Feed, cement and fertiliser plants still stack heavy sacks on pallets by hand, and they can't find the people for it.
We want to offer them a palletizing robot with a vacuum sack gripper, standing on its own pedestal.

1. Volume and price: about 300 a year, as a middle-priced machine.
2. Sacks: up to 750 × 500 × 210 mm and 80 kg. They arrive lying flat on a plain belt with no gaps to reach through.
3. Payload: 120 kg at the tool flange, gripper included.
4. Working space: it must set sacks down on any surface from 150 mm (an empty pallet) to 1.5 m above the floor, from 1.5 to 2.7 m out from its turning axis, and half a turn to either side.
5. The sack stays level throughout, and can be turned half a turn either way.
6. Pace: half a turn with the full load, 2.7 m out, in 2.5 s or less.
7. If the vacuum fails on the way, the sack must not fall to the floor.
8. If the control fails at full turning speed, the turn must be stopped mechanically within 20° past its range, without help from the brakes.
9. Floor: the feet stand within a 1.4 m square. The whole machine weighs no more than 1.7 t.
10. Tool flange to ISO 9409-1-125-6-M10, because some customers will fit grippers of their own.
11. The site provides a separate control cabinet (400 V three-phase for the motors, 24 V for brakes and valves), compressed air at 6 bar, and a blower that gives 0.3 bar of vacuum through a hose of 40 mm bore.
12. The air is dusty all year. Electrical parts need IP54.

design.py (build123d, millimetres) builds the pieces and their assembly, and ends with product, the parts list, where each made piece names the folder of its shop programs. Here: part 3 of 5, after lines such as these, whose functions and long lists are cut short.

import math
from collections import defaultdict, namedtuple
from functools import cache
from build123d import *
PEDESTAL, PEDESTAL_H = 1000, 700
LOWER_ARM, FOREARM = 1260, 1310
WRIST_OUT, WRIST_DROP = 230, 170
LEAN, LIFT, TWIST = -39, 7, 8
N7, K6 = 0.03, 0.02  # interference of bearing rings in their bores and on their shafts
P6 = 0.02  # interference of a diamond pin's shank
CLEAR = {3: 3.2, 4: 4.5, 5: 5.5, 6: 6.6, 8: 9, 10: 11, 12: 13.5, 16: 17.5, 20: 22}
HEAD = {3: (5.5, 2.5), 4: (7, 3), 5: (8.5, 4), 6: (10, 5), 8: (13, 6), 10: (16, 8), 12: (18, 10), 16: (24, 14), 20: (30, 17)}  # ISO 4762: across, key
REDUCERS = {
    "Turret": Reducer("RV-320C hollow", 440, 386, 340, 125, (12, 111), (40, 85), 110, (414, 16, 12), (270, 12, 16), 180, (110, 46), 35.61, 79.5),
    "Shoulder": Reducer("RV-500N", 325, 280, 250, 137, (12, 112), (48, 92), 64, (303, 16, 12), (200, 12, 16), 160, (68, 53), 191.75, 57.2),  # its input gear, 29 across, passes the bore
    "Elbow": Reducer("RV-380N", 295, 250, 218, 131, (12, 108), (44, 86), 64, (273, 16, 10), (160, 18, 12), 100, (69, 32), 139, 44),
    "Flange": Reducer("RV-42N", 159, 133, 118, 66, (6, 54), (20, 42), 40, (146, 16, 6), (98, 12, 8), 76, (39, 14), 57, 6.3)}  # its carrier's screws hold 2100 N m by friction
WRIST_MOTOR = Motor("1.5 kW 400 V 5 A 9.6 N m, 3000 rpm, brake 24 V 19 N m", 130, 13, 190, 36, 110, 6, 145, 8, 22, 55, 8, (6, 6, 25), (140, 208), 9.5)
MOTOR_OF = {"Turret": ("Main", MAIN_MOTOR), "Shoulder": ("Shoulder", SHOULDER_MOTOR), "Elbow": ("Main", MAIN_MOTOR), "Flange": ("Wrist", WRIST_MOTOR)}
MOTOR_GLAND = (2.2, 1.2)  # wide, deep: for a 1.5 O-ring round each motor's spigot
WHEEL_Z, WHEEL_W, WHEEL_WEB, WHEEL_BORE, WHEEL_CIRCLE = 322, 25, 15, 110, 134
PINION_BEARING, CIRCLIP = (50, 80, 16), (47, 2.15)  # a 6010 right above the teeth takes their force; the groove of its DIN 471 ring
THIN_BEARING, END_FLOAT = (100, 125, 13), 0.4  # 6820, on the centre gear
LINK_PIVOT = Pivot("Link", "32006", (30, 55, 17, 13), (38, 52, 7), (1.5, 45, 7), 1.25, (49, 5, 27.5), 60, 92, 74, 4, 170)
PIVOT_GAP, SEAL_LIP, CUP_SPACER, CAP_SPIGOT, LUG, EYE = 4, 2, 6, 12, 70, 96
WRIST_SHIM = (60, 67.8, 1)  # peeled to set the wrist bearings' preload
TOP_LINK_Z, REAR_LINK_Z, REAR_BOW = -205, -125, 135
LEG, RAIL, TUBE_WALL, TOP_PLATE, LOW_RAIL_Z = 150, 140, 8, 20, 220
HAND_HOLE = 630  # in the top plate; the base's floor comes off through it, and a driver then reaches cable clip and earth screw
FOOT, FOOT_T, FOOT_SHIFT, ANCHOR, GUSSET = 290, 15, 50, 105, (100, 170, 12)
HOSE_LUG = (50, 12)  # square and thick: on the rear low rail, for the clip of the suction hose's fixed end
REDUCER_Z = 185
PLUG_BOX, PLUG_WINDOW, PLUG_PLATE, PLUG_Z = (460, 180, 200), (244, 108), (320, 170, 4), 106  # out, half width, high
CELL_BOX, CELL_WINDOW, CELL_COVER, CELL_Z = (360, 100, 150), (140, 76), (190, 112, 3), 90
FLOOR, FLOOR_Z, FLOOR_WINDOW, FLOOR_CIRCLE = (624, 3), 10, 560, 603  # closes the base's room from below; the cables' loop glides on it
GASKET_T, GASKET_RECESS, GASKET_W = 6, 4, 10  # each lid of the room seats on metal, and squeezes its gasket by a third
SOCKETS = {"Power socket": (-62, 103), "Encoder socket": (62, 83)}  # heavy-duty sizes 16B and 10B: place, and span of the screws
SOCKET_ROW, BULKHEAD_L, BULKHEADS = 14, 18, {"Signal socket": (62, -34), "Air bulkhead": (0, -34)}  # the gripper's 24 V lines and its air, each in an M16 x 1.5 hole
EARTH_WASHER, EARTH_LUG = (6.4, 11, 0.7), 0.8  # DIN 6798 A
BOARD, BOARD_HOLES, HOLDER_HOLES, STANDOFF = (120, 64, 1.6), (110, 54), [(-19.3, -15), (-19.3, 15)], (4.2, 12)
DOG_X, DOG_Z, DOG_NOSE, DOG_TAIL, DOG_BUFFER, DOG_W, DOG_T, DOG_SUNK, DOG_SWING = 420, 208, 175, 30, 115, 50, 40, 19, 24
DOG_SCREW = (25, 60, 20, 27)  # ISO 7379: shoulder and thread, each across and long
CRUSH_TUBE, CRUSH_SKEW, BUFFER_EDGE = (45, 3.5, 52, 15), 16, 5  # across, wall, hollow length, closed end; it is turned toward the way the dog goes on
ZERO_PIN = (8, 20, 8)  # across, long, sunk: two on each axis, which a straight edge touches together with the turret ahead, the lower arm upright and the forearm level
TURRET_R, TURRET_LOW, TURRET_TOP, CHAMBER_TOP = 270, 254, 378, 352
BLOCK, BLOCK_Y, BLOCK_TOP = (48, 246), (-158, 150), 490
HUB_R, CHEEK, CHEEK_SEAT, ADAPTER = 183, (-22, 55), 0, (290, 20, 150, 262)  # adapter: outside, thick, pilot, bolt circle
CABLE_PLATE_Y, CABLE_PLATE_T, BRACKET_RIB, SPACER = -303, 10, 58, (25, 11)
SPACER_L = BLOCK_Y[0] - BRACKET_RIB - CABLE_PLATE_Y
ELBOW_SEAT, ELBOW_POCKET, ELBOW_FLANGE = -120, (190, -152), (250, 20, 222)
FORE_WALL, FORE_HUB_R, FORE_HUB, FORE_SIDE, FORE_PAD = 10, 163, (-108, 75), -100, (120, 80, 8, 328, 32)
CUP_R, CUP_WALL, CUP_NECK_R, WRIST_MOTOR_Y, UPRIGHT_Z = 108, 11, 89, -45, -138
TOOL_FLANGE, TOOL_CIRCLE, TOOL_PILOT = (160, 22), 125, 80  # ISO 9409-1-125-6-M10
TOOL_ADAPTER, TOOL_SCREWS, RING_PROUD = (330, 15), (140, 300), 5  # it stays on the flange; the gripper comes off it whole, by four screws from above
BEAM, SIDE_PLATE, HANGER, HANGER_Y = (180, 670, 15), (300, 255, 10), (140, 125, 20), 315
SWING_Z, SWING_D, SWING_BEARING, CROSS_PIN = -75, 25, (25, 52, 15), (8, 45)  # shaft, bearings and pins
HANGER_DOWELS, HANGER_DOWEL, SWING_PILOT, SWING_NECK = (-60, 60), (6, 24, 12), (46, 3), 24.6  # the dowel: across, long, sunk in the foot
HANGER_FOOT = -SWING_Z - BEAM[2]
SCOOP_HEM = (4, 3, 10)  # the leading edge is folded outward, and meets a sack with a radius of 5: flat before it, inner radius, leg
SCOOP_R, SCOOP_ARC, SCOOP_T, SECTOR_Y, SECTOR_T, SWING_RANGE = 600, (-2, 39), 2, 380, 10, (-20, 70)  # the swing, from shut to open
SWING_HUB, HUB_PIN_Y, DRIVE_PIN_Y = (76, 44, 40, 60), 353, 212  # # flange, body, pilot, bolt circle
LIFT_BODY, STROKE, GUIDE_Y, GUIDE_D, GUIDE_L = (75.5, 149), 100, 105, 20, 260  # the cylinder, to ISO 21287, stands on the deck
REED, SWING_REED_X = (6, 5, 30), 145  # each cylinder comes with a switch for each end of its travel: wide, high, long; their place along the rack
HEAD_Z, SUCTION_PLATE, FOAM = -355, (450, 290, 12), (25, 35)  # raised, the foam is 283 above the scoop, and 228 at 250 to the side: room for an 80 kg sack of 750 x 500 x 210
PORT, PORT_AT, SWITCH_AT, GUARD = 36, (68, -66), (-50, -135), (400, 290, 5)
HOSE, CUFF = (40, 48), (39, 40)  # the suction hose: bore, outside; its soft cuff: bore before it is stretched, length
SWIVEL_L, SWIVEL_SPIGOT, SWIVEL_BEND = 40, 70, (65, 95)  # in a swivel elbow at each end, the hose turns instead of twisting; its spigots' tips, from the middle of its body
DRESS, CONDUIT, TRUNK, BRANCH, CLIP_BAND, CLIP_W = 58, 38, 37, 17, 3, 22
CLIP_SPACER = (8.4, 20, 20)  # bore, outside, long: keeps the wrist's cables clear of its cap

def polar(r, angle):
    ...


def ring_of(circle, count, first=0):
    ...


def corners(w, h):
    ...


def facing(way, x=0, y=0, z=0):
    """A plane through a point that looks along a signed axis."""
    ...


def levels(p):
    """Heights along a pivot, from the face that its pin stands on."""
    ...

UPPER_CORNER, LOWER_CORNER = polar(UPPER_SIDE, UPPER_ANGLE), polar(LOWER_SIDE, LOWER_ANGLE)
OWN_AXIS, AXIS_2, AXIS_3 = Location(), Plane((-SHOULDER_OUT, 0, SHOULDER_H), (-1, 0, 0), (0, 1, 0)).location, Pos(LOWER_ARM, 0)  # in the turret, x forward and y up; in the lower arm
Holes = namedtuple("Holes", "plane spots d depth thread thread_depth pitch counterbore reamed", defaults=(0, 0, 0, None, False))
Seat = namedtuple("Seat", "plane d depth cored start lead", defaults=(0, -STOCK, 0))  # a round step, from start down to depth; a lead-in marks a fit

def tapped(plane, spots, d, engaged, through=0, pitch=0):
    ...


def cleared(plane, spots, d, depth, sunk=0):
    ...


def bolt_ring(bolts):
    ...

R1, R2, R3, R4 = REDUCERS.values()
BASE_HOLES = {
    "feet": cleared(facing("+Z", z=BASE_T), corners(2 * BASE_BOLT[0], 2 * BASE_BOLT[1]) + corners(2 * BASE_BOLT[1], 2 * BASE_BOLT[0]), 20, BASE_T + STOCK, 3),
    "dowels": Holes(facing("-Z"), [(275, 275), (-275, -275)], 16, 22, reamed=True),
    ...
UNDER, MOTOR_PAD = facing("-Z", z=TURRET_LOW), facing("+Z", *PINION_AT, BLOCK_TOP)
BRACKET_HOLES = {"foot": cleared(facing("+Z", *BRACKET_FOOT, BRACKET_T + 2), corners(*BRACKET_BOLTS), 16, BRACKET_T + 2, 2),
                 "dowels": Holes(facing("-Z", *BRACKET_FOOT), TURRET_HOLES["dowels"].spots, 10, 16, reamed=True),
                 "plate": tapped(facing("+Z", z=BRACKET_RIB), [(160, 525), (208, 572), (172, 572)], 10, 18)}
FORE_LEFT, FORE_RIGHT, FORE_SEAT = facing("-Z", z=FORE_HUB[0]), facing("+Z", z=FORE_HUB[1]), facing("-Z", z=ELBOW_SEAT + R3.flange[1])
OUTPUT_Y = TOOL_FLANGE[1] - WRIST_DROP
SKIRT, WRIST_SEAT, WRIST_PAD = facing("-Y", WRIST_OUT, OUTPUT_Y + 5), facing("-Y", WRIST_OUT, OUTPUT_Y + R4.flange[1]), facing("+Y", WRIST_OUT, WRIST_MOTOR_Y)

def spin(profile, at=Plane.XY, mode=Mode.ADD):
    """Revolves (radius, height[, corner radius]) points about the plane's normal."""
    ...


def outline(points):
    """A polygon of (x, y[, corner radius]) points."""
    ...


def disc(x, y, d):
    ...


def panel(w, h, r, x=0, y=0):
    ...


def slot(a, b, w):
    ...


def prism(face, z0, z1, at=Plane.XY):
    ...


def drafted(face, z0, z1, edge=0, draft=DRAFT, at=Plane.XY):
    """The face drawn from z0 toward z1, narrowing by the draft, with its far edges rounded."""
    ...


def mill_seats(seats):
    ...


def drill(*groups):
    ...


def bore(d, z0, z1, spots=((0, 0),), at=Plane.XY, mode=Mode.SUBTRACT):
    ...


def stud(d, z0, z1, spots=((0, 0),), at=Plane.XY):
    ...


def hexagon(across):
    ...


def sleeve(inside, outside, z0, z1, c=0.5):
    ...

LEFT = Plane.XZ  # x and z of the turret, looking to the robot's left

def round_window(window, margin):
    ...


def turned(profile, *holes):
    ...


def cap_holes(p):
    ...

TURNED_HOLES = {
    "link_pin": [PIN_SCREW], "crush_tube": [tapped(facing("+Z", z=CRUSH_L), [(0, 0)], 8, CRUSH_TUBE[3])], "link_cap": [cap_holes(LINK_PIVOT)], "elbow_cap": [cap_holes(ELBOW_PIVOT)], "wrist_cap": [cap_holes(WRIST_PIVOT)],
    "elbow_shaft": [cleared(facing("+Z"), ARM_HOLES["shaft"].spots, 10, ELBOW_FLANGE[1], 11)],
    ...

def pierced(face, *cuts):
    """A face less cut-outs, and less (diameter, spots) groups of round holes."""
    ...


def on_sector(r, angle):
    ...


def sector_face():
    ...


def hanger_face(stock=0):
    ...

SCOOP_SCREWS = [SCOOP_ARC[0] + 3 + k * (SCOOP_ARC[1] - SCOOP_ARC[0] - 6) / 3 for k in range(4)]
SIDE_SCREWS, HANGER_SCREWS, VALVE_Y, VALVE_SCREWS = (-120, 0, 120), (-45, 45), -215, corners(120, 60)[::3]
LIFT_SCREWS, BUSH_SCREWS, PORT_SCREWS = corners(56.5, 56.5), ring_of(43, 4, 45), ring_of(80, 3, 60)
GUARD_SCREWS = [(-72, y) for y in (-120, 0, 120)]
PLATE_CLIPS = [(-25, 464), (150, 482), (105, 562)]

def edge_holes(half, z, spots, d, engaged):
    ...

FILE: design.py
@cache
def plates():
    """name: (face, thickness, drilled holes)"""
    top = lambda t: facing("+Z", z=t)
    guides, foot = [(0, -GUIDE_Y), (0, GUIDE_Y)], facing("+Y", 0, HANGER_FOOT, HANGER[2] / 2)
    on_feet = lambda spots: [(x, side * (HANGER_Y + HANGER[2] / 2)) for x in spots for side in (-1, 1)]
    return {
        "pedestal_plate": (pierced(panel(PEDESTAL, PEDESTAL, 16), (HAND_HOLE, [(0, 0)])), TOP_PLATE,
                           [tapped(top(TOP_PLATE), BASE_HOLES["feet"].spots, 20, TOP_PLATE), Holes(top(TOP_PLATE), [(x, -y) for x, y in BASE_HOLES["dowels"].spots], 16, TOP_PLATE + 7, reamed=True)]),
        "base_floor": (pierced(disc(0, 0, FLOOR[0]), (CLEAR[6], BASE_HOLES["floor"].spots)), FLOOR[1], []),
        "floor_gasket": (pierced(disc(0, 0, FLOOR_WINDOW + 2 * GASKET_W + 4), disc(0, 0, FLOOR_WINDOW + 4)), GASKET_T, []),
        **{name: (pierced(round_window(window, GASKET_W), round_window(window, 0)), GASKET_T, []) for name, window in (("connector_gasket", PLUG_WINDOW), ("battery_gasket", CELL_WINDOW))},
        "foot_plate": (pierced(panel(FOOT, FOOT, 10), (22, corners(2 * ANCHOR, 2 * ANCHOR)[1:]), (16, [(-FOOT_SHIFT, -FOOT_SHIFT)])), FOOT_T, []),
        "gusset": (outline([(12, 0), (GUSSET[0], 0), (GUSSET[0], 15), (15, GUSSET[1]), (0, GUSSET[1]), (0, 12)]), GUSSET[2], []),
        "hose_lug": (panel(HOSE_LUG[0], HOSE_LUG[0], 6), HOSE_LUG[1], [tapped(top(HOSE_LUG[1]), [(0, 0)], 8, HOSE_LUG[1])]),
        "connector_plate": (pierced(panel(*PLUG_PLATE[:2], 8), (6.6, BASE_HOLES["plate"].spots), *[panel(span - 11, 35, 2, y, SOCKET_ROW) for y, span in SOCKETS.values()]), PLUG_PLATE[2],
                            [tapped(top(PLUG_PLATE[2]), [(y + u, SOCKET_ROW + v) for y, span in SOCKETS.values() for u, v in corners(span, 32)], 4, 4),
                             tapped(top(PLUG_PLATE[2]), list(BULKHEADS.values()), 16, PLUG_PLATE[2], pitch=1.5)]),
        "battery_cover": (pierced(panel(*CELL_COVER[:2], 8), (6.6, BASE_HOLES["cover"].spots)), CELL_COVER[2], [Holes(facing("-Z"), corners(*BOARD_HOLES), STANDOFF[0], CELL_COVER[2] + 1)]),
        "cable_plate": (pierced(outline([(-60, 455, 10), (250, 405, 10), (365, 517, 10), (262, 625, 10), (110, 585, 10)]), (11, BRACKET_HOLES["plate"].spots)), CABLE_PLATE_T,
                        [tapped(top(CABLE_PLATE_T), PLATE_CLIPS, 8, CABLE_PLATE_T)]),
        "tool_adapter": (pierced(panel(BEAM[0], TOOL_ADAPTER[0], 8), (TOOL_PILOT - 4, [(0, 0)]), *[panel(100, 50, 15, 0, y) for y in (-115, 115)]), TOOL_ADAPTER[1],
                         [cleared(top(TOOL_ADAPTER[1]), ring_of(TOOL_CIRCLE, 6, 30) + corners(*TOOL_SCREWS), 10, TOOL_ADAPTER[1]),
                          Holes(top(TOOL_ADAPTER[1]), [(TOOL_CIRCLE / 2, 0)], 10, TOOL_ADAPTER[1] + 7, reamed=True)]),
        "gripper_beam": (pierced(panel(*BEAM[:2], 8), (TOOL_PILOT - 4, [(0, 0)]), (19, ring_of(TOOL_CIRCLE, 6, 30)), panel(90, 130, 20, 0, 200)), BEAM[2],
                         [tapped(top(BEAM[2]), corners(*TOOL_SCREWS), 10, BEAM[2]), Holes(top(BEAM[2]), [(TOOL_CIRCLE / 2, 0)], 10, BEAM[2] + 7, reamed=True),
                          cleared(top(BEAM[2]), on_feet(HANGER_SCREWS), 8, BEAM[2]),
                          tapped(facing("-Z", 0, VALVE_Y), VALVE_SCREWS, 5, BEAM[2]), *edge_holes(BEAM[0] / 2, BEAM[2] / 2, SIDE_SCREWS, 6, 15),
                          Holes(top(BEAM[2]), on_feet(HANGER_DOWELS), HANGER_DOWEL[0], BEAM[2] + 7, reamed=True)]),
        "gripper_deck": (pierced(panel(BEAM[0], SIDE_PLATE[0], 3), (32.4, guides), (22, [(0, 0)])), BEAM[2],
                         [cleared(facing("-Z"), LIFT_SCREWS, 8, BEAM[2]), tapped(facing("-Z"), [(x + u, y + v) for x, y in guides for u, v in BUSH_SCREWS], 5, BEAM[2]),
                          tapped(facing("-Z"), GUARD_SCREWS, 6, BEAM[2]), *edge_holes(BEAM[0] / 2, BEAM[2] / 2, [u * 0.75 for u in SIDE_SCREWS[::2]], 6, 15)]),
        "side_plate": (pierced(panel(*SIDE_PLATE[:2], 4, 0, -SIDE_PLATE[1] / 2), panel(230, 85, 16, 0, -72), *[panel(103, 70, 16, u, -175) for u in (-63.5, 63.5)]), SIDE_PLATE[2],
                       [cleared(top(SIDE_PLATE[2]), [(u, -BEAM[2] / 2) for u in SIDE_SCREWS] + [(u * 0.75, BEAM[2] / 2 - SIDE_PLATE[1]) for u in SIDE_SCREWS[::2]], 6, SIDE_PLATE[2])]),
        "bearing_hanger": (hanger_face(), HANGER[2],
                           [tapped(foot, [(u, 0) for u in HANGER_SCREWS], 8, 15), cleared(top(HANGER[2]), corners(76, 56), 8, HANGER[2]),
                            tapped(facing("+X", HANGER[0] / 2, -8, HANGER[2] / 2), [(0, 0)], 8, 14), Holes(foot, [(u, 0) for u in HANGER_DOWELS], HANGER_DOWEL[0], HANGER_DOWEL[2] + 2, reamed=True)]),
        "sector_plate": (sector_face(), SECTOR_T, [cleared(top(SECTOR_T), ring_of(SWING_HUB[3], 4, 45), 6, SECTOR_T),
                                                   *[tapped(Plane((*on_sector(SCOOP_R, a), SECTOR_T / 2), (0, 0, 1), (*on_sector(1, a), 0)), [(0, 0)], 5, 10) for a in SCOOP_SCREWS]]),
        "guard": (pierced(outline([(-60, -GUARD[1] / 2, 5), (-60, GUARD[1] / 2, 5), (-60 - GUARD[0], GUARD[1] / 2, 15), (-60 - GUARD[0], -GUARD[1] / 2, 15)]), (6.6, GUARD_SCREWS)), GUARD[2], []),
        "suction_plate": (pierced(suction_outline(0), (PORT, [PORT_AT])), SUCTION_PLATE[2],
                          [cleared(top(SUCTION_PLATE[2]), [(0, 0), *guides], 10, SUCTION_PLATE[2]), tapped(facing("+Z", *PORT_AT, SUCTION_PLATE[2]), PORT_SCREWS, 6, SUCTION_PLATE[2]),
                           tapped(top(SUCTION_PLATE[2]), [SWITCH_AT], 10, SUCTION_PLATE[2], pitch=1)]),
        "foam_skirt": (pierced(suction_outline(0), suction_outline(FOAM[1])), FOAM[0], [])}


def suction_outline(inset):
    reach = (SUCTION_PLATE[0] - SUCTION_PLATE[1]) / 2
    return slot((0, -reach), (0, reach), SUCTION_PLATE[1] - 2 * inset)


TURNED_HOLES["swing_hub"].append(tapped(facing("+Z", z=45), ring_of(SWING_HUB[3], 4, 45), 6, 12))
HANGER_SEAT = Seat(facing("+Z", z=HANGER[2]), SWING_BEARING[1] - N7, SWING_BEARING[2], SWING_PILOT[0] - 5, 0, 0.5)
HANGER_PILOT = Seat(HANGER_SEAT.plane, SWING_PILOT[0] + 0.02, HANGER[2] + 0.5, HANGER_SEAT.cored, SWING_BEARING[2])
ADAPTER_SEAT, BEAM_SEAT = (Seat(facing("+Z", z=t), TOOL_PILOT + fit, t + 0.5, TOOL_PILOT - 5, 0, 1) for t, fit in ((TOOL_ADAPTER[1], -0.1), (BEAM[2], 0.02)))


def from_plate(name, *seats):
    face, thickness, holes = plates()[name]
    with BuildPart() as plate:
        extrude(face, thickness, (0, 0, 1))
        mill_seats(seats)
        drill(*holes)
    return plate.part


def make_pedestal_plate():
    return from_plate("pedestal_plate")


def make_base_floor():
    return from_plate("base_floor")


def make_floor_gasket():
    return from_plate("floor_gasket")


def make_connector_gasket():
    return from_plate("connector_gasket")


def make_battery_gasket():
    return from_plate("battery_gasket")


def make_foot_plate():
    return from_plate("foot_plate")


def make_gusset():
    return from_plate("gusset")


def make_hose_lug():
    return from_plate("hose_lug")


def make_connector_plate():
    return from_plate("connector_plate")


def make_battery_cover():
    return from_plate("battery_cover")


def make_cable_plate():
    return from_plate("cable_plate")


def make_tool_adapter():
    return from_plate("tool_adapter", ADAPTER_SEAT)


def make_gripper_beam():
    return from_plate("gripper_beam", BEAM_SEAT)


def make_gripper_deck():
    return from_plate("gripper_deck")


def make_side_plate():
    return from_plate("side_plate")


def make_sector_plate():
    return from_plate("sector_plate")


def make_guard():
    return from_plate("guard")


def make_suction_plate():
    return from_plate("suction_plate")


def make_foam_skirt():
    return from_plate("foam_skirt")


def make_bearing_hanger():
    return from_plate("bearing_hanger", HANGER_SEAT, HANGER_PILOT)


SCOOP_HALF = SECTOR_Y + SECTOR_T + 4


def make_scoop():
    flat, r, leg = SCOOP_HEM
    with BuildPart() as scoop:
        with BuildSketch(Plane((0, 0, 0), (*on_sector(1, SCOOP_ARC[0]), 0), (*on_sector(1, SCOOP_ARC[0] - 90), 0))):
            with Locations((SCOOP_R + SCOOP_T / 2, 0)):
                Rectangle(SCOOP_T, 2 * SCOOP_HALF)
        revolve(axis=Axis.Z, revolution_arc=SCOOP_ARC[1] - SCOOP_ARC[0])
        with BuildSketch(Plane(Rot(0, 0, SCOOP_ARC[0]) * Pos(-flat, -SCOOP_R - SCOOP_T - r))):
            Circle(r + SCOOP_T)
            Circle(r, mode=Mode.SUBTRACT)
            split(bisect_by=Plane.YZ, keep=Keep.BOTTOM)
            for side, length in ((1, flat), (-1, leg)):
                with Locations((length / 2, side * (r + SCOOP_T / 2))):
                    Rectangle(length, SCOOP_T)
        extrude(amount=SCOOP_HALF, both=True)
        for a in SCOOP_SCREWS:
            bore(CLEAR[5], SCOOP_R - 1, SCOOP_R + 4, [(side * (SECTOR_Y + SECTOR_T / 2), 0) for side in (-1, 1)], Plane((0, 0, 0), (0, 0, 1), (*on_sector(1, a), 0)))
    return scoop.part


def make_battery_board():
    with BuildPart() as board:
        extrude(panel(*BOARD[:2], 0), BOARD[2], (0, 0, 1))
        bore(3.2, -1, 3, corners(*BOARD_HOLES))
        bore(4, -1, 3, HOLDER_HOLES)
    return board.part


# ---- Sawn pieces
LEG_L, RAIL_L = PEDESTAL_H - TOP_PLATE - FOOT_T, PEDESTAL - 2 * LEG
RAIL_VENT = Holes(facing("-Y", 0, -RAIL / 2, RAIL_L / 2), [(0, 0)], 6, TUBE_WALL + 1)
SHAFT_HALF, SWING_SEAT = SECTOR_Y + 14, SWING_D - 0.01  # h6
NECK_ENDS = (DRIVE_PIN_Y - 14, HANGER_Y + 2)
SHAFT_PINS = Holes(facing("+X", SWING_D / 2 + 0.5), [(0, v) for v in (-HUB_PIN_Y, DRIVE_PIN_Y, HUB_PIN_Y)], CROSS_PIN[0], SWING_D + 7, reamed=True)
GUIDE_END = tapped(facing("-Z"), [(0, 0)], 10, 18)
DOG_PIVOT = Holes(facing("+Z", z=DOG_T), [(0, 0)], DOG_SCREW[0], DOG_T + 9, reamed=True)


def box_tube(size, length, *holes):
    with BuildPart() as tube:
        with BuildSketch():
            RectangleRounded(size, size, 2 * TUBE_WALL)
            RectangleRounded(size - 2 * TUBE_WALL, size - 2 * TUBE_WALL, TUBE_WALL, mode=Mode.SUBTRACT)
        extrude(amount=length)
        drill(*holes)
    return tube.part


def make_pedestal_leg():
    return box_tube(LEG, LEG_L)


def make_pedestal_rail():
    return box_tube(RAIL, RAIL_L, RAIL_VENT)


def make_stop_dog():
    with BuildPart() as dog:
        extrude(panel(DOG_NOSE + DOG_TAIL, DOG_W, 0, (DOG_TAIL - DOG_NOSE) / 2), DOG_T, (0, 0, 1))
        drill(DOG_PIVOT)
    return dog.part


def make_swing_shaft():
    with BuildPart() as shaft:
        Cylinder(SWING_SEAT / 2, 2 * SHAFT_HALF)
        add(prism(pierced(disc(0, 0, 2 * SWING_D), disc(0, 0, SWING_NECK)), *NECK_ENDS), mode=Mode.SUBTRACT)
        drill(SHAFT_PINS)
    return shaft.part


def make_guide_rod():
    with BuildPart() as rod:
        stud(GUIDE_D, 0, GUIDE_L)
        drill(GUIDE_END)
    return rod.part


# ---- Bought parts
@cache
def make_screw(d, length, standard="ISO4762"):
    r, (head, key) = d / 2, HEAD[d]
    top = {"ISO4762": [(r, 0), (head / 2, 0), (head / 2, 0.9 * d), (head * 0.44, d), (0, d)], "ISO7380": [(r, 0), (0.95 * d, 0), (0.86 * d, 0.22 * d), (0.38 * d, 0.55 * d), (0, 0.55 * d)],
           "ISO4026": [(r, 0), (0, 0)]}[standard]
    with BuildPart() as screw:
        spin([(0, -length), (r - 0.6, -length), (r, 0.6 - length), *top])
        add(prism(hexagon(key if standard == "ISO4762" else round(0.58 * d)), top[-1][1] - 0.45 * d, d + 1), mode=Mode.SUBTRACT)
    return screw.part


def make_dog_screw():
    across, long, size, tip = DOG_SCREW
    with BuildPart() as screw:
        spin([(0, -tip), (size / 2 - 1, -tip), (size / 2, 1 - tip), (size / 2, 0), (across / 2 - 0.03, 0), (across / 2 - 0.03, long), (18, long), (18, long + 15), (17, long + 16), (0, long + 16)])
        add(prism(hexagon(12), long + 7, long + 17), mode=Mode.SUBTRACT)
    return screw.part


@cache
def make_dowel(d, length):
    return turned([(0, 0), (0.4 * d, 0), (d / 2, d / 10), (d / 2, length - d / 10), (0.4 * d, length), (0, length)])


@cache
def make_diamond_pin(d, length, land, play):
    """Its upper half is relieved along x, which leaves its distance from the round dowel or spigot free."""
    r, half, flank = (d - play) / 2, length / 2, math.tan(math.radians(60))
    tip = math.sqrt(r ** 2 - land ** 2 / 4) + flank * land / 2
    with BuildPart() as pin:
        spin([(0, 0), (0.4 * d, 0), ((d + P6) / 2, d / 10), ((d + P6) / 2, half), (r, half), (r, length - d / 10), (0.4 * d, length), (0, length)])
        with BuildSketch(Plane.XY.offset(half)):
            Circle(d)
            Polygon((tip / flank, 0), (0, tip), (-tip / flank, 0), (0, -tip), align=None, mode=Mode.SUBTRACT)
        extrude(amount=half, mode=Mode.SUBTRACT)
    return pin.part


@cache
def make_o_ring(inside, cord):
    with BuildPart() as ring:
        Torus((inside + cord) / 2, cord / 2)
    return ring.part


@cache
def make_lip_seal(inside, outside, width):
    r, h = inside / 2, (outside - inside) / 2
    section = [(0.93, 0), (1, 0.1), (1, 0.9), (0.93, 1), (0.72, 1), (0.72, 0.28), (0.3, 0.28), (0.4, 0.8), (0.25, 0.95), (0, 0.72), (0.17, 0.28), (0.2, 0)]
    return turned([(r + a * h, b * width) for a, b in section])


def raceway(p, z):
    inside, outside, _, cup = p.bearing
    return outside / 2 - (outside - inside) * (0.21 - 0.12 * z / cup)


@cache
def make_cup(p):
    _, outside, _, cup = p.bearing
    return turned([(raceway(p, 0), 0), (outside / 2 - 0.8, 0), (outside / 2, 0.8), (outside / 2, cup), (raceway(p, cup), cup)])


@cache
def make_cone(p):  # with its rollers, without their cage
    inside, outside, width, cup = p.bearing
    roller, lean = (outside - inside) * 0.17, math.atan2(raceway(p, cup) - raceway(p, 0), cup)
    race = lambda z: raceway(p, z) - roller / math.cos(lean) + 0.15
    middle = raceway(p, cup * 0.55) - roller / 2 / math.cos(lean) - 0.03
    with BuildPart() as cone:
        spin([(inside / 2, 0), (race(0), 0), (race(cup + 0.5), cup + 0.5), (race(cup) + roller * 0.3, cup + 0.5), (race(cup) + roller * 0.3, width), (inside / 2 + 0.8, width), (inside / 2, width - 0.8)])
        with Locations(*[Rot(0, 0, 20 * k) * Pos(middle, 0, cup * 0.55) * Rot(0, math.degrees(lean), 0) for k in range(18)]):
            Cylinder(roller / 2, cup * 0.8)
    return cone.part


@cache
def make_ball_ring(inside, outside, width, outer):
    # One ring of a deep-groove bearing; the balls are drawn as a ridge on the outer ring, which runs in the inner one's groove
    step = inside + 0.32 * (outside - inside) + 0.06 * outer
    race = [(step / 2 - deep, share * width) for deep, share in ((0, 0.25), (1.5, 0.3), (1.5, 0.7), (0, 0.75))]
    ring = sleeve(step, outside, 0, width, 0.3) if outer else sleeve(inside, step, 0, width, 0.3)
    return turned(ring + race[::-1] if outer else ring[:3] + race + ring[3:])


def make_serrated_lock_washer():  # without its teeth
    return turned(sleeve(*EARTH_WASHER[:2], 0, EARTH_WASHER[2], 0.1))


def make_circlip():
    with BuildPart() as ring:
        with BuildSketch():
            with Locations((-1, 0)):
                Circle(CIRCLIP[0] / 2 + 4)
            with Locations((CIRCLIP[0] / 2 + 3, 0)):
                RectangleRounded(7, 16, 2)
                Rectangle(12, 3, mode=Mode.SUBTRACT)
                with GridLocations(0, 9, 1, 2):
                    Circle(1.25, mode=Mode.SUBTRACT)
            Circle(CIRCLIP[0] / 2, mode=Mode.SUBTRACT)
        extrude(amount=2)
    return ring.part


def make_wrist_shim():
    return turned(sleeve(*WRIST_SHIM[:2], 0, WRIST_SHIM[2], 0.1))


@cache
def make_slotted_nut(p):
    with BuildPart() as nut:
        spin(sleeve(p.bearing[0], p.nut[1], 0, p.nut[2], 0.8))
        with PolarLocations(p.nut[1] / 2, 4):
            Box(5, 6, 40, mode=Mode.SUBTRACT)
    return nut.part


@cache
def make_tab_washer(p):  # drawn flat; one tab is bent into the nut once the preload is set
    r, (outside, wide, across) = p.bearing[0] / 2, p.tabs
    with BuildPart() as washer:
        with BuildSketch():
            Circle(outside / 2)
            with PolarLocations(outside / 2, 13):
                Rectangle(11, outside / 9, mode=Mode.SUBTRACT)
            Circle(r + 0.1, mode=Mode.SUBTRACT)
            with Locations((across - r, 0)):
                Rectangle(5, wide, align=(Align.MIN, Align.CENTER))
        extrude(amount=p.washer)
    return washer.part


GREASE_PORTS = {10: (1, 11, 8, 14), 12: (1.5, 14, 12, 17)}  # pitch, the nipple's flats (DIN 71412), the plug's length and collar (DIN 908)


@cache
def make_grease_nipple(d):
    with BuildPart() as nipple:
        spin([(1, -5.5), (d / 2 - 0.6, -5.5), (d / 2, -4.9), (d / 2, 0), (3, 3), (2.4, 5.8), (3.25, 6.8), (3.25, 7.9), (1.6, 10.5), (0, 10.5), (0, 8), (1, 8)])
        extrude(hexagon(GREASE_PORTS[d][1]), 3, (0, 0, 1))
    return nipple.part


@cache
def make_screw_plug(d):
    length, collar = GREASE_PORTS[d][2:]
    with BuildPart() as plug:
        spin([(0, -length), (d / 2 - 0.6, -length), (d / 2, 0.6 - length), (d / 2, 0), (collar / 2, 0), (collar / 2, 3), (0, 3)])
        add(prism(hexagon(d / 2), -2, 4), mode=Mode.SUBTRACT)
    return plug.part


OUTLET_PLUGS = {10: (1, 8), 20: (1.5, 10)}  # DIN 906: pitch, length


@cache
def make_outlet_plug(d):
    length = OUTLET_PLUGS[d][1]
    with BuildPart() as plug:
        spin([(0, -length), (d / 2 - 0.6, -length), (d / 2, 0.6 - length), (d / 2, 0), (0, 0)])
        add(prism(hexagon(d / 2), -length / 2, 1), mode=Mode.SUBTRACT)
    return plug.part


@cache
def make_buffer(across, high, d, length):
    return turned([(0, -length), (d / 2 - 0.6, -length), (d / 2, 0.6 - length), (d / 2, 0), (across / 2, 0), (across / 2, high, BUFFER_EDGE), (0, high)])


@cache
def make_core_plug(long, wide):
    shape = lambda grow: slot((-(long - wide) / 2, 0), ((long - wide) / 2, 0), wide + grow) if long > wide else disc(0, 0, wide + grow)
    with BuildPart() as plug:
        add(drafted(shape(8), 0, 3, 1.5, 10))
        add(prism(shape(0.04 * wide).cut(shape(-10)).face(), -10, 0))  # over its ribs
    return plug.part


@cache
def make_standoff():
    with BuildPart() as standoff:
        stud(STANDOFF[0], 0, STANDOFF[1])
        bore(3, 0, STANDOFF[1])
    return standoff.part

def make_clip_spacer():
    return turned(sleeve(*CLIP_SPACER[:2], 0, CLIP_SPACER[2]))


def clip_centre(d):
    """Where a P-clip holds its hose, which runs along x; the screw is on the origin."""
    return Vector(0, d / 2 + 14, d / 2 + CLIP_BAND + 3)


@cache
def make_clip(d):
    centre = clip_centre(d)
    with BuildPart() as clip:
        with BuildSketch(Plane.YZ):
            with Locations((centre.Y, centre.Z)):
                Circle(d / 2 + CLIP_BAND)
            Polygon((-11, 0), (11, 0), (centre.Y, 3.2), (centre.Y, 8), (11, CLIP_BAND), (-11, CLIP_BAND), align=None)
            with Locations((centre.Y, centre.Z)):
                Circle(d / 2, mode=Mode.SUBTRACT)
        extrude(amount=CLIP_W / 2, both=True)
        bore(CLEAR[8], -1, 4)
    return clip.part


def contacts(span):
    """Eight for each axis, side by side."""
    return [((span - 20) / 8 * (n // 4 - 3.5), 7.5 * (n % 4 - 1.5)) for n in range(32)]


@cache
def make_socket(span):
    with BuildPart() as socket:
        extrude(panel(span + 10, 43, 4), 4, (0, 0, 1))
        add(prism(panel(span - 10, 43, 5), 4, 28))
        add(prism(panel(span - 17, 34, 2), -14, 0))
        add(prism(panel(span - 18, 35, 3), 16, 29), mode=Mode.SUBTRACT)
        stud(2.5, 16, 25, contacts(span))
        bore(4.5, -1, 5, corners(span, 32))
    return socket.part


@cache
def make_bulkhead(outside, opening):  # with a socket or a push-in fitting on each side; contacts, collets and sealing ring are not drawn
    with BuildPart() as bulkhead:
        extrude(hexagon(20), 5, (0, 0, 1))
        stud(16, -8, 0)
        stud(outside, -BULKHEAD_L, BULKHEAD_L)
        for ends in ((-BULKHEAD_L, -BULKHEAD_L + opening[1]), (BULKHEAD_L - opening[1], BULKHEAD_L)):
            bore(opening[0], *ends)
    return bulkhead.part


def motor_section(m, size):
    """The frame, fluted at its corners for the flange screws."""
    a, b = size / 2, m.circle / math.sqrt(8) - HEAD[m.bolt][0] / 2 - 1
    return outline([(*Vector(x, y).rotate(Axis.Z, 90 * k), r)[:2] + (r,) for k in range(4) for x, y, r in ((a, b, 5), (b, b, 8), (b, a, 5))])


def motor_inside(m):
    """Heights of the stator's ends, the rear bearing and the brake, and the diameters of stator, rotor and bearings."""
    return [round(v) for v in (0.16 * m.length, 0.62 * m.length, 0.7 * m.length, 0.78 * m.length, 0.86 * m.frame, 0.5 * m.frame, 2.05 * m.shaft)]


@cache
def make_motor_case(m):
    _, _, rear, brake, stator, _, bearing = motor_inside(m)
    with BuildPart() as case:
        extrude(panel(m.frame, m.frame, 12), m.flange, (0, 0, 1))
        stud(m.spigot - 0.02, -m.spigot_h, 0)
        for size, z0, z1 in ((m.frame - 4, m.flange, rear - 2), (m.frame - 8, rear - 2, rear), (m.frame - 4, rear, m.length)):
            add(prism(motor_section(m, size), z0, z1))
        spin([(0, m.length), (0.36 * m.frame, m.length), (0.35 * m.frame, m.length + m.cap, 8), (0, m.length + m.cap)])
        for z, wide, out in zip(m.sockets, (44, 26), socket_reach(m)):
            add(prism(panel(wide, wide, 4, 0, z), 0.3 * m.frame, out - 12, Plane.YZ))
            stud(wide * 0.62, out - 12, out, [(0, z)], Plane.YZ)
        r = m.shaft / 2 + 0.3
        spin([(0, -m.spigot_h), (r, -m.spigot_h), (r, 6), (bearing / 2, 6), (bearing / 2, 20), (stator / 2, 20), (stator / 2, rear), (bearing / 2, rear), (bearing / 2, brake), (stator / 2, brake), (stator / 2, m.length - 6),
              (r, m.length - 6), (r, m.length), (0.32 * m.frame, m.length), (0.32 * m.frame, m.length + m.cap - 5), (0, m.length + m.cap - 5)], mode=Mode.SUBTRACT)
        bore(CLEAR[m.bolt], -1, m.flange + 1, ring_of(m.circle, 4, 45))
    return case.part


def socket_reach(m):
    return m.frame / 2 + 22, 0.36 * m.frame + 18


@cache
def make_motor_stator(m):
    low, high, _, _, stator, rotor, _ = motor_inside(m)
    with BuildPart() as core:
        spin(sleeve(rotor + 1.6, stator, low, high))
        spin(sleeve(rotor + 10, stator - 14, low - 0.05 * m.length, high + 0.06 * m.length, 5))
        with PolarLocations(rotor / 2, 12):
            Box(9, 3, 2 * m.length, mode=Mode.SUBTRACT)
    return core.part


@cache
def make_motor_rotor(m):
    low, high, rear, _, _, rotor, _ = motor_inside(m)
    r, (key_w, key_h, key_l) = m.shaft / 2, m.key
    with BuildPart() as shaft:
        spin([(0, -m.shaft_l), (r - 1, -m.shaft_l), (r, 1 - m.shaft_l), (r, 20.2), (r + 3, 20.2), (r + 3, low), (rotor / 2, low), (rotor / 2, high), (r + 3, high), (r + 3, rear - 0.2), (r, rear - 0.2),
              (r, m.length - 2), (5, m.length - 2), (5, m.length + 18), (0, m.length + 18)])
        add(prism(slot((0, 7 + key_w / 2 - m.shaft_l), (0, 7 + key_l - key_w / 2 - m.shaft_l), key_w - 0.02), 0, r + 0.375 * key_h, Plane.YZ))
        bore(m.tap, -m.shaft_l, 24 - m.shaft_l)
    return shaft.part


@cache
def make_motor_bearing(m):
    return turned(sleeve(m.shaft + 0.04, motor_inside(m)[6], 0, 14))


@cache
def make_motor_brake(m):
    low, r, out = motor_inside(m)[3], m.shaft / 2 + 0.5, motor_inside(m)[4] / 2 - 4
    return turned([(r, low), (out, low), (out, low + 5), (out - 8, low + 5), (out - 8, low + 10), (out, low + 10), (out, m.length - 9), (r, m.length - 9)])


@cache
def make_motor_encoder(m):
    return turned([(5.1, m.length), (30, m.length), (30, m.length + 4), (24, m.length + 4), (24, m.length + 26), (0, m.length + 26), (0, m.length + 19), (5.1, m.length + 19)])


def reducer_inside(r):
    """Heights of the cycloid discs, the holding flange and the planets; radii of the crankshaft circle and of a planet; section of the main bearings."""
    return [round(f * r.width) for f in (0.28, 0.54, 0.77, 0.8, 0.96)] + [*r.planets, round(r.width * 0.13)]


@cache
def make_reducer_case(r):
    low, high, *_, race = reducer_inside(r)
    inside, spigot = r.carrier / 2 + 0.3, r.spigot / 2 - 0.03  # h7
    with BuildPart() as case:
        spin([(inside, r.case[0]), (spigot, r.case[0]), (spigot, r.flange[0]), (r.od / 2, r.flange[0]), (r.od / 2, r.flange[1]), (spigot, r.flange[1]), (spigot, r.flange[1] + 4), (spigot - 2.4, r.flange[1] + 4),
              (spigot - 2.4, r.flange[1] + 8), (spigot, r.flange[1] + 8), (spigot, r.case[1] - 1), (spigot - 1, r.case[1]), (inside, r.case[1])])
        for z in (low - race, high):
            bore(r.carrier + race * 0.6, z, z + race)
        bore(CLEAR[r.case_bolts[2]], *r.flange, bolt_ring(r.case_bolts))
        if r is R2:  # its case is the output, and has an end cover over the planets, with holes for the grease
            spin([(inside, r.case[1]), (inside + 5, r.case[1]), (inside + 5, r.width + 1, 4), (0, r.width + 1), (0, r.width - 4), (inside, r.width - 4)])
            bore(50, r.width - 5, r.width + 2, ring_of(r.carrier - 56, 6))
    return case.part


@cache
def make_reducer_carrier(r):
    low, high, back, _, _, crank, _, race = reducer_inside(r)
    with BuildPart() as carrier:
        spin(sleeve(r.bore * (1 if r.bore > 50 else 0.5), r.carrier - 0.06, 0, low, 1))
        spin(sleeve(r.bore, r.carrier - 0.06, high, back, 1))
        stud(0.17 * r.carrier, low, high, ring_of(2 * crank, 3, 60))
        for z in (low - race, high):
            spin(sleeve(r.carrier - race, r.carrier + 20, z - 0.1, z + race + 0.1, 0.1), mode=Mode.SUBTRACT)
        bore(0.1 * r.carrier, high, back, ring_of(2 * crank, 3))
        bore(r.carrier_bolts[2], 0, low - 4, bolt_ring(r.carrier_bolts))
        spin(sleeve(r.ring - 1, r.ring + 7, -1, 2.4, 0.2), mode=Mode.SUBTRACT)
        if r is R1:
            bore(THIN_BEARING[1] + 0.02, back - THIN_BEARING[2], back)
        if r is R4:
            bore(8.02, 0, 12, TURNED_HOLES["tool_flange"][3].spots)
    return carrier.part


@cache
def make_reducer_gears(r):
    # Two cycloid discs on three crankshafts, each with its planet; teeth, ring pins and needles are left off
    low, high, _, under, over, crank, planet, _ = reducer_inside(r)
    with BuildPart() as gears:
        for side, z0, z1 in ((-1, low + 1, (low + high) / 2 - 0.5), (1, (low + high) / 2 + 0.5, high - 1)):
            lobes = [(x + side, y) for x, y in ring_of(r.carrier - 2, 39)]
            add(prism(pierced(disc(side, 0, r.carrier - 3), (r.carrier * 0.04, lobes), (r.bore + 6, [(side, 0)]), (0.17 * r.carrier + 5, ring_of(2 * crank, 3, 60))), z0, z1))
        stud(0.1 * r.carrier, low, under, ring_of(2 * crank, 3))
        stud(2 * planet, under, over, ring_of(2 * crank, 3))
    return gears.part


@cache
def make_main_bearing(r):
    race = reducer_inside(r)[-1]
    return turned(sleeve(r.carrier - race + 0.08, r.carrier + race * 0.6, 0, race, 1))


MOTOR_TO_OUTPUT = {"Shoulder": CHEEK_SEAT - CHEEK[1] - ADAPTER[1], "Elbow": FORE_HUB[1] - ELBOW_SEAT, "Flange": WRIST_MOTOR_Y - OUTPUT_Y}  # the motor's flange along the reducer's z


def make_input_gear(name):
    """In the motor's frame: a hub keyed on its shaft and held by a draw screw, and a stem out to the planets."""
    r, m, at = REDUCERS[name], MOTOR_OF[name][1], MOTOR_TO_OUTPUT[name]
    _, _, _, under, over, crank, planet, _ = reducer_inside(r)
    near, far = sorted(abs(z - at) for z in (under, over))
    head = 2 * (crank - planet) - 1
    with BuildPart() as gear:
        stud(m.shaft + 14, -m.shaft_l - 8, m.key[2] + 10 - m.shaft_l)
        if far > m.shaft_l + 8:
            stud(min(m.shaft, head), -far, -m.shaft_l - 4)
        stud(head, -far, -near)
        bore(m.shaft + 0.02, -m.shaft_l, 0)
        bore(CLEAR[m.tap], -m.shaft_l - 8, 0)
        bore(HEAD[m.tap][0] + 2, -m.shaft_l - far, -m.shaft_l - 8)
        add(prism(panel(m.shaft / 2 + 0.42 * m.key[1], m.key[0], 0, m.shaft / 4 + 0.21 * m.key[1]), -m.shaft_l, 0), mode=Mode.SUBTRACT)
    return gear.part


CENTRE_LOW = REDUCER_Z + reducer_inside(R1)[2] - THIN_BEARING[2]


def make_centre_gear():
    _, _, _, under, _, crank, planet, _ = reducer_inside(R1)
    seat, up, sun = (THIN_BEARING[0] + K6) / 2, CENTRE_LOW + THIN_BEARING[2], crank - planet - 0.5
    with BuildPart() as gear:
        spin([(42, CENTRE_LOW), (seat, CENTRE_LOW), (seat, up), (seat + 3.5, up), (seat + 3.5, REDUCER_Z + under), (sun, REDUCER_Z + under), (sun, WHEEL_Z - 12), (77, WHEEL_Z - 12), (77, WHEEL_Z), (WHEEL_BORE / 2, WHEEL_Z),
              (WHEEL_BORE / 2, CHAMBER_TOP - 3), (seat + 3.5, CHAMBER_TOP), (seat, CHAMBER_TOP), (seat, CHAMBER_TOP + 12), (42, CHAMBER_TOP + 12)])
        bore(8, WHEEL_Z - 13, WHEEL_Z, ring_of(WHEEL_CIRCLE, 6))
    return gear.part


SWING_BODY, RACK_Y, RACK_HALF = 90, -58, 235  # the rotary cylinder: z along the shaft from its mounting face


def make_swing_cylinder():  # rack, pistons, end cushions and ports are inside it, undrawn
    with BuildPart() as body:
        add(prism(panel(110, 140, 6, 0, -25), -SWING_BODY, 0))
        add(prism(panel(64, 64, 12, RACK_Y, -SWING_BODY / 2), 36 - RACK_HALF, RACK_HALF - 36, Plane.YZ))
        spin(sleeve(SWING_D, SWING_PILOT[0] - 0.02, -1, SWING_PILOT[1]))
        bore(40.1, -SWING_BODY, SWING_PILOT[1])
        bore(8, -18, 0, corners(76, 56))
    return body.part


@cache
def make_swing_end_cap():
    with BuildPart() as cap:
        extrude(panel(76, 76, 8), 36, (0, 0, 1))
        stud(16, 36, 50)
    return cap.part


def make_swing_pinion():
    with BuildPart() as pinion:
        spin(sleeve(SWING_D + 0.03, 40, DRIVE_PIN_Y - HANGER_Y - 11, -1))
        bore(CROSS_PIN[0], -30, 30, [(0, DRIVE_PIN_Y - HANGER_Y)], Plane.YZ)
    return pinion.part


ROD_END, PISTON = HEAD_Z + SIDE_PLATE[1] - BEAM[2], (LIFT_BODY[1] - 28, LIFT_BODY[1] - 12)  # from the cylinder's foot, with the head raised


def make_lift_cylinder():
    with BuildPart() as body:
        extrude(panel(LIFT_BODY[0], LIFT_BODY[0], 8), LIFT_BODY[1], (0, 0, 1))
        bore(63, PISTON[0] - STROKE, PISTON[1])
        bore(16.06, 0, PISTON[0])
        bore(8, 0, 20, LIFT_SCREWS)
    return body.part


def make_lift_piston():
    return turned([(5, ROD_END), (8, ROD_END), (8, PISTON[0]), (31.45, PISTON[0]), (31.45, PISTON[1]), (0, PISTON[1]), (0, ROD_END + 16), (5, ROD_END + 16)])


@cache
def make_reed_switch():  # it lies on y = 0, and its lead leaves along z
    with BuildPart() as switch:
        extrude(panel(*REED[:2], 1, 0, REED[1] / 2), REED[2] / 2, both=True)
    return switch.part


@cache
def make_guide_bush():
    with BuildPart() as bush:
        spin([(GUIDE_D / 2 + 0.02, -8), (27, -8), (27, 0), (16, 0), (16, 72), (GUIDE_D / 2 + 0.02, 72)])
        bore(CLEAR[5], -9, 0, BUSH_SCREWS)
    return bush.part


PORT_RISE, PORT_OUT = 65, 100
SPIGOT = facing("+X", PORT_OUT, 0, PORT_RISE)


def bead(d, tip, mode=Mode.ADD):
    """On a spigot; behind it the clamp squeezes the hose's cuff."""
    r = d / 2
    spin([(r - 1, -9), (r, -9), (r + 1, -8), (r + 1, -6), (r, -2), (r - 1, -2)], tip, mode)


SWIVEL_TIPS = {"spigot": facing("+Z", z=SWIVEL_SPIGOT), "body": facing("-X", -SWIVEL_BEND[1], 0, -SWIVEL_BEND[0])}


def swivel_race(play=0):  # the ball race is drawn as a collar, and the seal is left off
    return [(PORT / 2, -5 - play), (24 + play, -5 - play), (24 + play, 10 + play), (HOSE[0] / 2 + play, 10 + play)]


def make_swivel_spigot():
    with BuildPart() as spigot:
        spin([*swivel_race(), (HOSE[0] / 2, SWIVEL_SPIGOT), (PORT / 2, SWIVEL_SPIGOT)])
        bead(HOSE[0], SWIVEL_TIPS["spigot"])
    return spigot.part


def make_swivel_body():
    half, (drop, out), race = SWIVEL_L / 2, SWIVEL_BEND, swivel_race(0.04)
    with BuildPart() as body:
        with BuildLine(Plane.XZ):
            FilletPolyline((0, -half), (0, -drop), (-out, -drop), radius=HOSE[0])
        with BuildSketch(Plane.XY.offset(-half)):
            Circle(HOSE[0] / 2)
            Circle(PORT / 2, mode=Mode.SUBTRACT)
        sweep()
        spin([*race, (race[-1][0], half), (DRESS / 2, half, 2), (DRESS / 2, -half, 2), (PORT / 2, -half)])
        bead(HOSE[0], SWIVEL_TIPS["body"])
    return body.part


def make_hose_elbow():
    with BuildPart() as elbow:
        with BuildLine(Plane.XZ):
            FilletPolyline((0, 0), (0, PORT_RISE), (PORT_OUT, PORT_RISE), radius=50)
        with BuildSketch():
            Circle(HOSE[0] / 2)
            Circle(PORT / 2, mode=Mode.SUBTRACT)
        sweep()
        spin(sleeve(PORT + 2, 94, 0, 6))
        bead(HOSE[0], SPIGOT)
        bore(CLEAR[6], -1, 7, PORT_SCREWS)
    return elbow.part


def make_hose_cuff():
    with BuildPart() as cuff:
        spin(sleeve(CUFF[0], HOSE[1], -CUFF[1], 0))
        bead(CUFF[0], Plane.XY, Mode.SUBTRACT)
    return cuff.part


def make_hose_clamp():
    with BuildPart() as clamp:
        spin(sleeve(HOSE[1], HOSE[1] + 1.6, -30, -18, 0.1))
        add(prism(panel(22, 10, 3, 0, HOSE[1] / 2 + 5.2), -31, -17))
        add(prism(hexagon(7), 11, 17, Plane(Pos(0, HOSE[1] / 2 + 5.2, -24) * Rot(0, 90, 0))))
    return clamp.part


def make_valve_block():
    with BuildPart() as block:
        add(prism(panel(136, 76, 3), -14, 0))
        for y in (-13, 13):
            add(prism(panel(150, 22, 2, 0, y), -42, -14))
        bore(CLEAR[5], -15, 0, [(u, -v) for u, v in VALVE_SCREWS])
    return block.part


def make_vacuum_switch():
    with BuildPart() as switch:
        stud(10, -8, 0)
        extrude(hexagon(17), 12, (0, 0, 1))
        add(drafted(panel(50, 50, 6), 12, 82, 4))
    return switch.part


# ---- Where the links stand
AXIS_1 = Pos(0, 0, PEDESTAL_H)
SHOULDER = AXIS_1 * AXIS_2
ARM = SHOULDER * Rot(0, 0, 90 - LEAN)
ELBOW = SHOULDER * Pos(polar(LOWER_ARM, 90 - LEAN))
FORE = ELBOW * Rot(0, 0, LIFT)
WRIST = ELBOW * Pos(polar(FOREARM, LIFT))
REAR_LINK = SHOULDER * Pos(*LOWER_CORNER, REAR_LINK_Z) * Rot(0, 0, 90 - LEAN)
TOP_LINK = ELBOW * Pos(*UPPER_CORNER, TOP_LINK_Z) * Rot(0, 0, LIFT)
TOOL = Pos((WRIST * Pos(WRIST_OUT, -WRIST_DROP)).position) * Rot(0, 0, TWIST)
GRIPPER = TOOL * Pos(0, 0, -TOOL_ADAPTER[1])
SWING = GRIPPER * Plane((0, 0, SWING_Z), x_dir=(-1, 0, 0), z_dir=(0, 1, 0)).location
BRACKET = AXIS_1 * LEFT.offset(-BLOCK_Y[0]).location
CABLE_PLATE = AXIS_1 * LEFT.offset(-CABLE_PLATE_Y).location
FLIP = Rot(180, 0, 0)
MOTORS = {"Turret": AXIS_1 * MOTOR_PAD.location * Rot(0, 0, 90), "Shoulder": SHOULDER * Pos(0, 0, CHEEK[1] + ADAPTER[1]) * Rot(0, 0, 180),
          "Elbow": FORE * FORE_RIGHT.location * Rot(0, 0, 90), "Flange": WRIST * WRIST_PAD.location * Rot(0, 0, -90)}
UP, DOWN, TO_LEFT, TO_RIGHT = (0, 0, 1), (0, 0, -1), (0, -1, 0), (0, 1, 0)

places, bodies, joins, holds, motor_cases, order = defaultdict(list), defaultdict(list, base=[]), [], {}, {}, []


def xyz(v):
    return [round(c, 4) + 0 for c in v]


def point(at, *local):
    return xyz((at * Pos(*local)).position if local else at.position)


def along(at, *local):
    return xyz((at * Pos(*(local or UP))).position - at.position)


def put(steps, name, body, spots, way=None, travel=60, **join):
    """Places copies of a piece and fits them in one step; they come along their own z unless a way is given. join: kind=copy."""
    spots = spots if isinstance(spots, list) else [spots]
    copies = [f"{name}-{len(places[name]) + k + 1}" for k in range(len(spots))]
    places[name] += spots
    bodies[body] += copies
    joins.extend([copy, other, kind] for copy in copies for kind, other in join.items())
    if travel:
        steps.append({"put": list(copies), "from": list(way or along(spots[0])), "travel": travel})
    else:
        steps[-1]["put"] += copies
    return copies[0]


def group(steps, name):
    steps.append({"group": name, "steps": []})
    return steps[-1]["steps"]


def fit(steps, name, way, travel):
    steps.append({"put": ["@" + name], "from": list(way), "travel": travel})


def over(at, holes, grip=0):
    return [at * holes.plane.location * Pos(*spot, grip) for spot in holes.spots]


def screws(steps, body, at, holes, grip, length):
    """Cap screws in the tapped holes of the piece that stands at this place."""
    put(steps, f"Screw M{holes.thread}x{length}", body, over(at, holes, grip), travel=length + 4)


def screws_through(steps, body, at, holes, d, length):
    put(steps, f"Screw M{d}x{length}", body, over(at, holes, -holes.counterbore[1] if holes.counterbore else 0), travel=length + 4)


def grease(steps, body, inlet, vent, d=10):
    """On the motor's side of a reducer. The vent is open only while the chamber is first filled."""
    put(steps, f"Grease nipple M{d}", body, inlet, travel=15)
    put(steps, f"Screw plug M{d}", body, vent, travel=15)


def outlet(steps, body, at, hole, sunk):
    """On the reducer's far side: with this plug out, new grease drives the old through the gears."""
    put(steps, f"Outlet plug M{hole.thread}", body, over(at, hole, -sunk), travel=30)


def dowel_pair(steps, size, body, spots, piece):
    """A round dowel and a diamond pin; their x runs from one to the other."""
    for kind, at in zip(("Dowel", "Diamond pin"), spots):
        put(steps, f"{kind} {size}", body, at, travel=30, press=piece)


def zero_pin(steps, body, at, hole, piece):
    put(steps, "Zero pin", body, over(at, hole, -ZERO_PIN[2]), travel=15, press=piece)


def buffers(steps, body, at, holes):
    for k in range(2):
        put(steps, "Buffer", body, over(at, holes[f"buffer {k}"]), travel=16)


def clip(steps, hold, d, body, at, turn, post=0):
    """A P-clip on a tapped hole or a post, turned so that its hose runs along x."""
    spacer, length = {0: (None, 12), CLIP_SPACER[2]: ("Clip spacer", 35), SPACER_L: ("Plate spacer", 100)}[post]
    if spacer:
        put(steps, spacer, body, at, travel=10)
    at = at * Pos(0, 0, post) * Rot(0, 0, turn)
    copy = put(steps, {DRESS: "Hose clip", CONDUIT: "Conduit clip", TRUNK: "Trunk clip", BRANCH: "Cable clip"}[d], body, at, travel=20)
    put(steps, f"Screw M8x{length}", body, at * Pos(0, 0, CLIP_BAND), travel=length + 4)
    holds[hold] = {"by": copy, "at": point(at, *clip_centre(d)), "along": along(at, 1, 0, 0)}


def cuff(steps, body, tip, spigot):
    put(steps, "Hose clamp", body, tip, travel=45, clamp=put(steps, "Hose cuff", body, tip, travel=45, press=spigot))


def swivel(steps, name, body, at, turn, length, onward=True):
    """A swivel elbow in a P-clip, on a screw of this length. Its turning spigot points along the clip's x, its fixed one away from the clip's seat."""
    at, unit = at * Rot(0, 0, turn), group(steps, name)
    centre = at * Pos(clip_centre(DRESS)) * Rot(0, 90, 0)
    fixed = put(unit, "Hose swivel body", body, centre)
    turning = put(unit, "Hose swivel spigot", body, centre, travel=0)
    put(unit, "Hose clip", body, at, along(centre), 90, clamp=fixed)
    for part, spigot in (("spigot", turning), ("body", fixed))[:1 + onward]:
        cuff(unit, body, centre * SWIVEL_TIPS[part].location, spigot)
    fit(steps, name, along(at), 20)
    put(steps, f"Screw M8x{length}", body, at * Pos(0, 0, CLIP_BAND), travel=length + 4)


def motor(steps, name, body):
    (size, m), at = MOTOR_OF[name], MOTORS[name]
    motor_cases[name] = put(steps, f"{size} motor case", body, at)
    for part in ("stator", "brake", "encoder"):
        put(steps, f"{size} motor {part}", body, at, travel=0)
    put(steps, f"{size} motor bearing", body, [at * Pos(0, 0, z) for z in (6, motor_inside(m)[2])], travel=0)
    put(steps, f"{size} motor rotor", f"{name.lower()} rotor", at * Rot(0, 0, PINION_TURN if name == "Turret" else 0), travel=0)
    put(steps, "Wrist motor O-ring" if m is WRIST_MOTOR else "Main motor O-ring", body, at * Pos(0, 0, -MOTOR_GLAND[1] / 2), along(at, *DOWN), 90)
    if name != "Turret":
        put(steps, f"{name} input gear", f"{name.lower()} rotor", at, along(at, *DOWN), 80)
        put(steps, f"Screw M{m.tap}x25", f"{name.lower()} rotor", at * Pos(0, 0, -m.shaft_l - 8) * FLIP, travel=160)


def reducer(steps, name, case_at, case_body, carrier_at, carrier_body):
    r = REDUCERS[name]
    low, high, *_, race = reducer_inside(r)
    put(steps, f"{name} reducer case", case_body, case_at)
    put(steps, f"{name} main bearing", case_body, [case_at * Pos(0, 0, z) for z in (low - race, high)], travel=0)
    put(steps, f"{name} reducer carrier", carrier_body, carrier_at, travel=0)
    put(steps, f"{name} cycloid set", carrier_body, carrier_at, travel=0)
    put(steps, f"{name} case O-ring", case_body, case_at * Pos(0, 0, r.flange[1] + 6))
    put(steps, f"{name} face O-ring", carrier_body, carrier_at * Pos(0, 0, 1.2), along(carrier_at, *DOWN), 15)


def ball_bearing(steps, name, at, way, outer_body, inner_body, tight, seat, travel=40):
    """The tight ring is pressed into or onto the seat; the other one slides, up to a shoulder."""
    rings = {"outer": put(steps, f"{name} outer ring", outer_body, at, way, travel), "inner": put(steps, f"{name} inner ring", inner_body, at, travel=0)}
    joins.append([rings[tight], seat, "press"])


def cap(steps, p, at, body):
    name = f"{p.name.lower()} cap {len(places[p.name + ' cap']) + 1}"
    bench = group(steps, name)
    put(bench, f"{p.name} cap", body, at)
    put(bench, f"{p.name} cap O-ring", body, at * Pos(0, 0, -2.5), along(at, *DOWN), 15)
    fit(steps, name, along(at), 35)
    put(steps, "Painted screw M6x16", body, over(at, cap_holes(p), -cap_holes(p).counterbore[1]), travel=20)


def fill_eye(steps, p, at, eye_body, pin_body, eye, pin):
    """Seal, inner bearing, spacer and outer cup, all from the cap's side."""
    z, way = levels(p), along(at)
    put(steps, f"{p.name} seal", eye_body, at * Pos(0, 0, z.seal), way, 90, press=eye)
    put(steps, f"{p.name} bearing cone", pin_body, at * Pos(0, 0, z.spacer) * FLIP, way, 90, press=pin)
    put(steps, f"{p.name} bearing cup", eye_body, at * Pos(0, 0, z.spacer) * FLIP, way, 90, press=eye)
    put(steps, f"{p.name} spacer", eye_body, at * Pos(0, 0, z.spacer))
    put(steps, f"{p.name} bearing cup", eye_body, at * Pos(0, 0, z.spacer + CUP_SPACER), way, 90, press=eye)


def preload(steps, p, at, body, pin):
    z = levels(p)
    put(steps, f"{p.name} bearing cone", body, at * Pos(0, 0, z.spacer + CUP_SPACER), travel=50, press=pin)
    put(steps, f"{p.name} tab washer", body, at * Pos(0, 0, z.top), travel=25)
    put(steps, f"{p.name} slotted nut", body, at * Pos(0, 0, z.top + p.washer), travel=25)


def link_pin(steps, end, lug_body, link):
    """Under the bench press: the pin stands in the empty eye, and its seal and bearings follow it."""
    pin = put(steps, "Link pin", lug_body, end, travel=135)
    fill_eye(steps, LINK_PIVOT, end, link.lower(), lug_body, f"{link}-1", pin)
    preload(steps, LINK_PIVOT, end, lug_body, pin)


def close_pivot(steps, end, lug_body, link):
    """The pin is bolted to its lug, held by its socket; then the cap goes on."""
    put(steps, "Link bolt", lug_body, end, along(end, *DOWN), 120)
    cap(steps, LINK_PIVOT, end * Pos(0, 0, levels(LINK_PIVOT).face), link.lower())


def lay_pedestal():
    turns, leg = [Rot(0, 0, 90 * k) for k in range(4)], (PEDESTAL - LEG) / 2
    for turn in turns:
        foot = put(order, "Foot plate", "base", turn * Pos(leg + FOOT_SHIFT, leg + FOOT_SHIFT))
        post = put(order, "Pedestal leg", "base", turn * Pos(leg, leg, FOOT_T), weld=foot)
        for out in (0, 90):
            at = turn * Pos(leg, leg, FOOT_T) * Rot(0, 0, out) * Pos(LEG / 2, GUSSET[2] / 2) * Rot(90, 0, 0)
            joins.append([put(order, "Gusset", "base", at, UP, weld=post), foot, "weld"])
    for z in (LOW_RAIL_Z, PEDESTAL_H - TOP_PLATE - RAIL / 2):
        for k, turn in enumerate(turns):
            rail = put(order, "Pedestal rail", "base", turn * Pos(leg, RAIL_L / 2, z) * Rot(90, 0, 0), along(turn, 1, 0, 0), 160, weld=f"Pedestal leg-{k + 1}")
            joins.append([rail, f"Pedestal leg-{(k - 1) % 4 + 1}", "weld"])  # MAG fillet welds throughout
    put(order, "Hose lug", "base", facing("+X", leg + RAIL / 2, 0, LOW_RAIL_Z).location, travel=20, weld="Pedestal rail-1")
    plate = put(order, "Pedestal plate", "base", Pos(0, 0, PEDESTAL_H - TOP_PLATE))  # drawn flat; what welding warps is shimmed under the base's four feet
    joins.extend([plate, f"{name}-{k + first}", "weld"] for name, first in (("Pedestal leg", 1), ("Pedestal rail", 5)) for k in range(4))
    dowel_pair(order, "16x40", "base", [at * Rot(0, 0, 45) * FLIP for at in over(AXIS_1, BASE_HOLES["dowels"], 20)], plate)
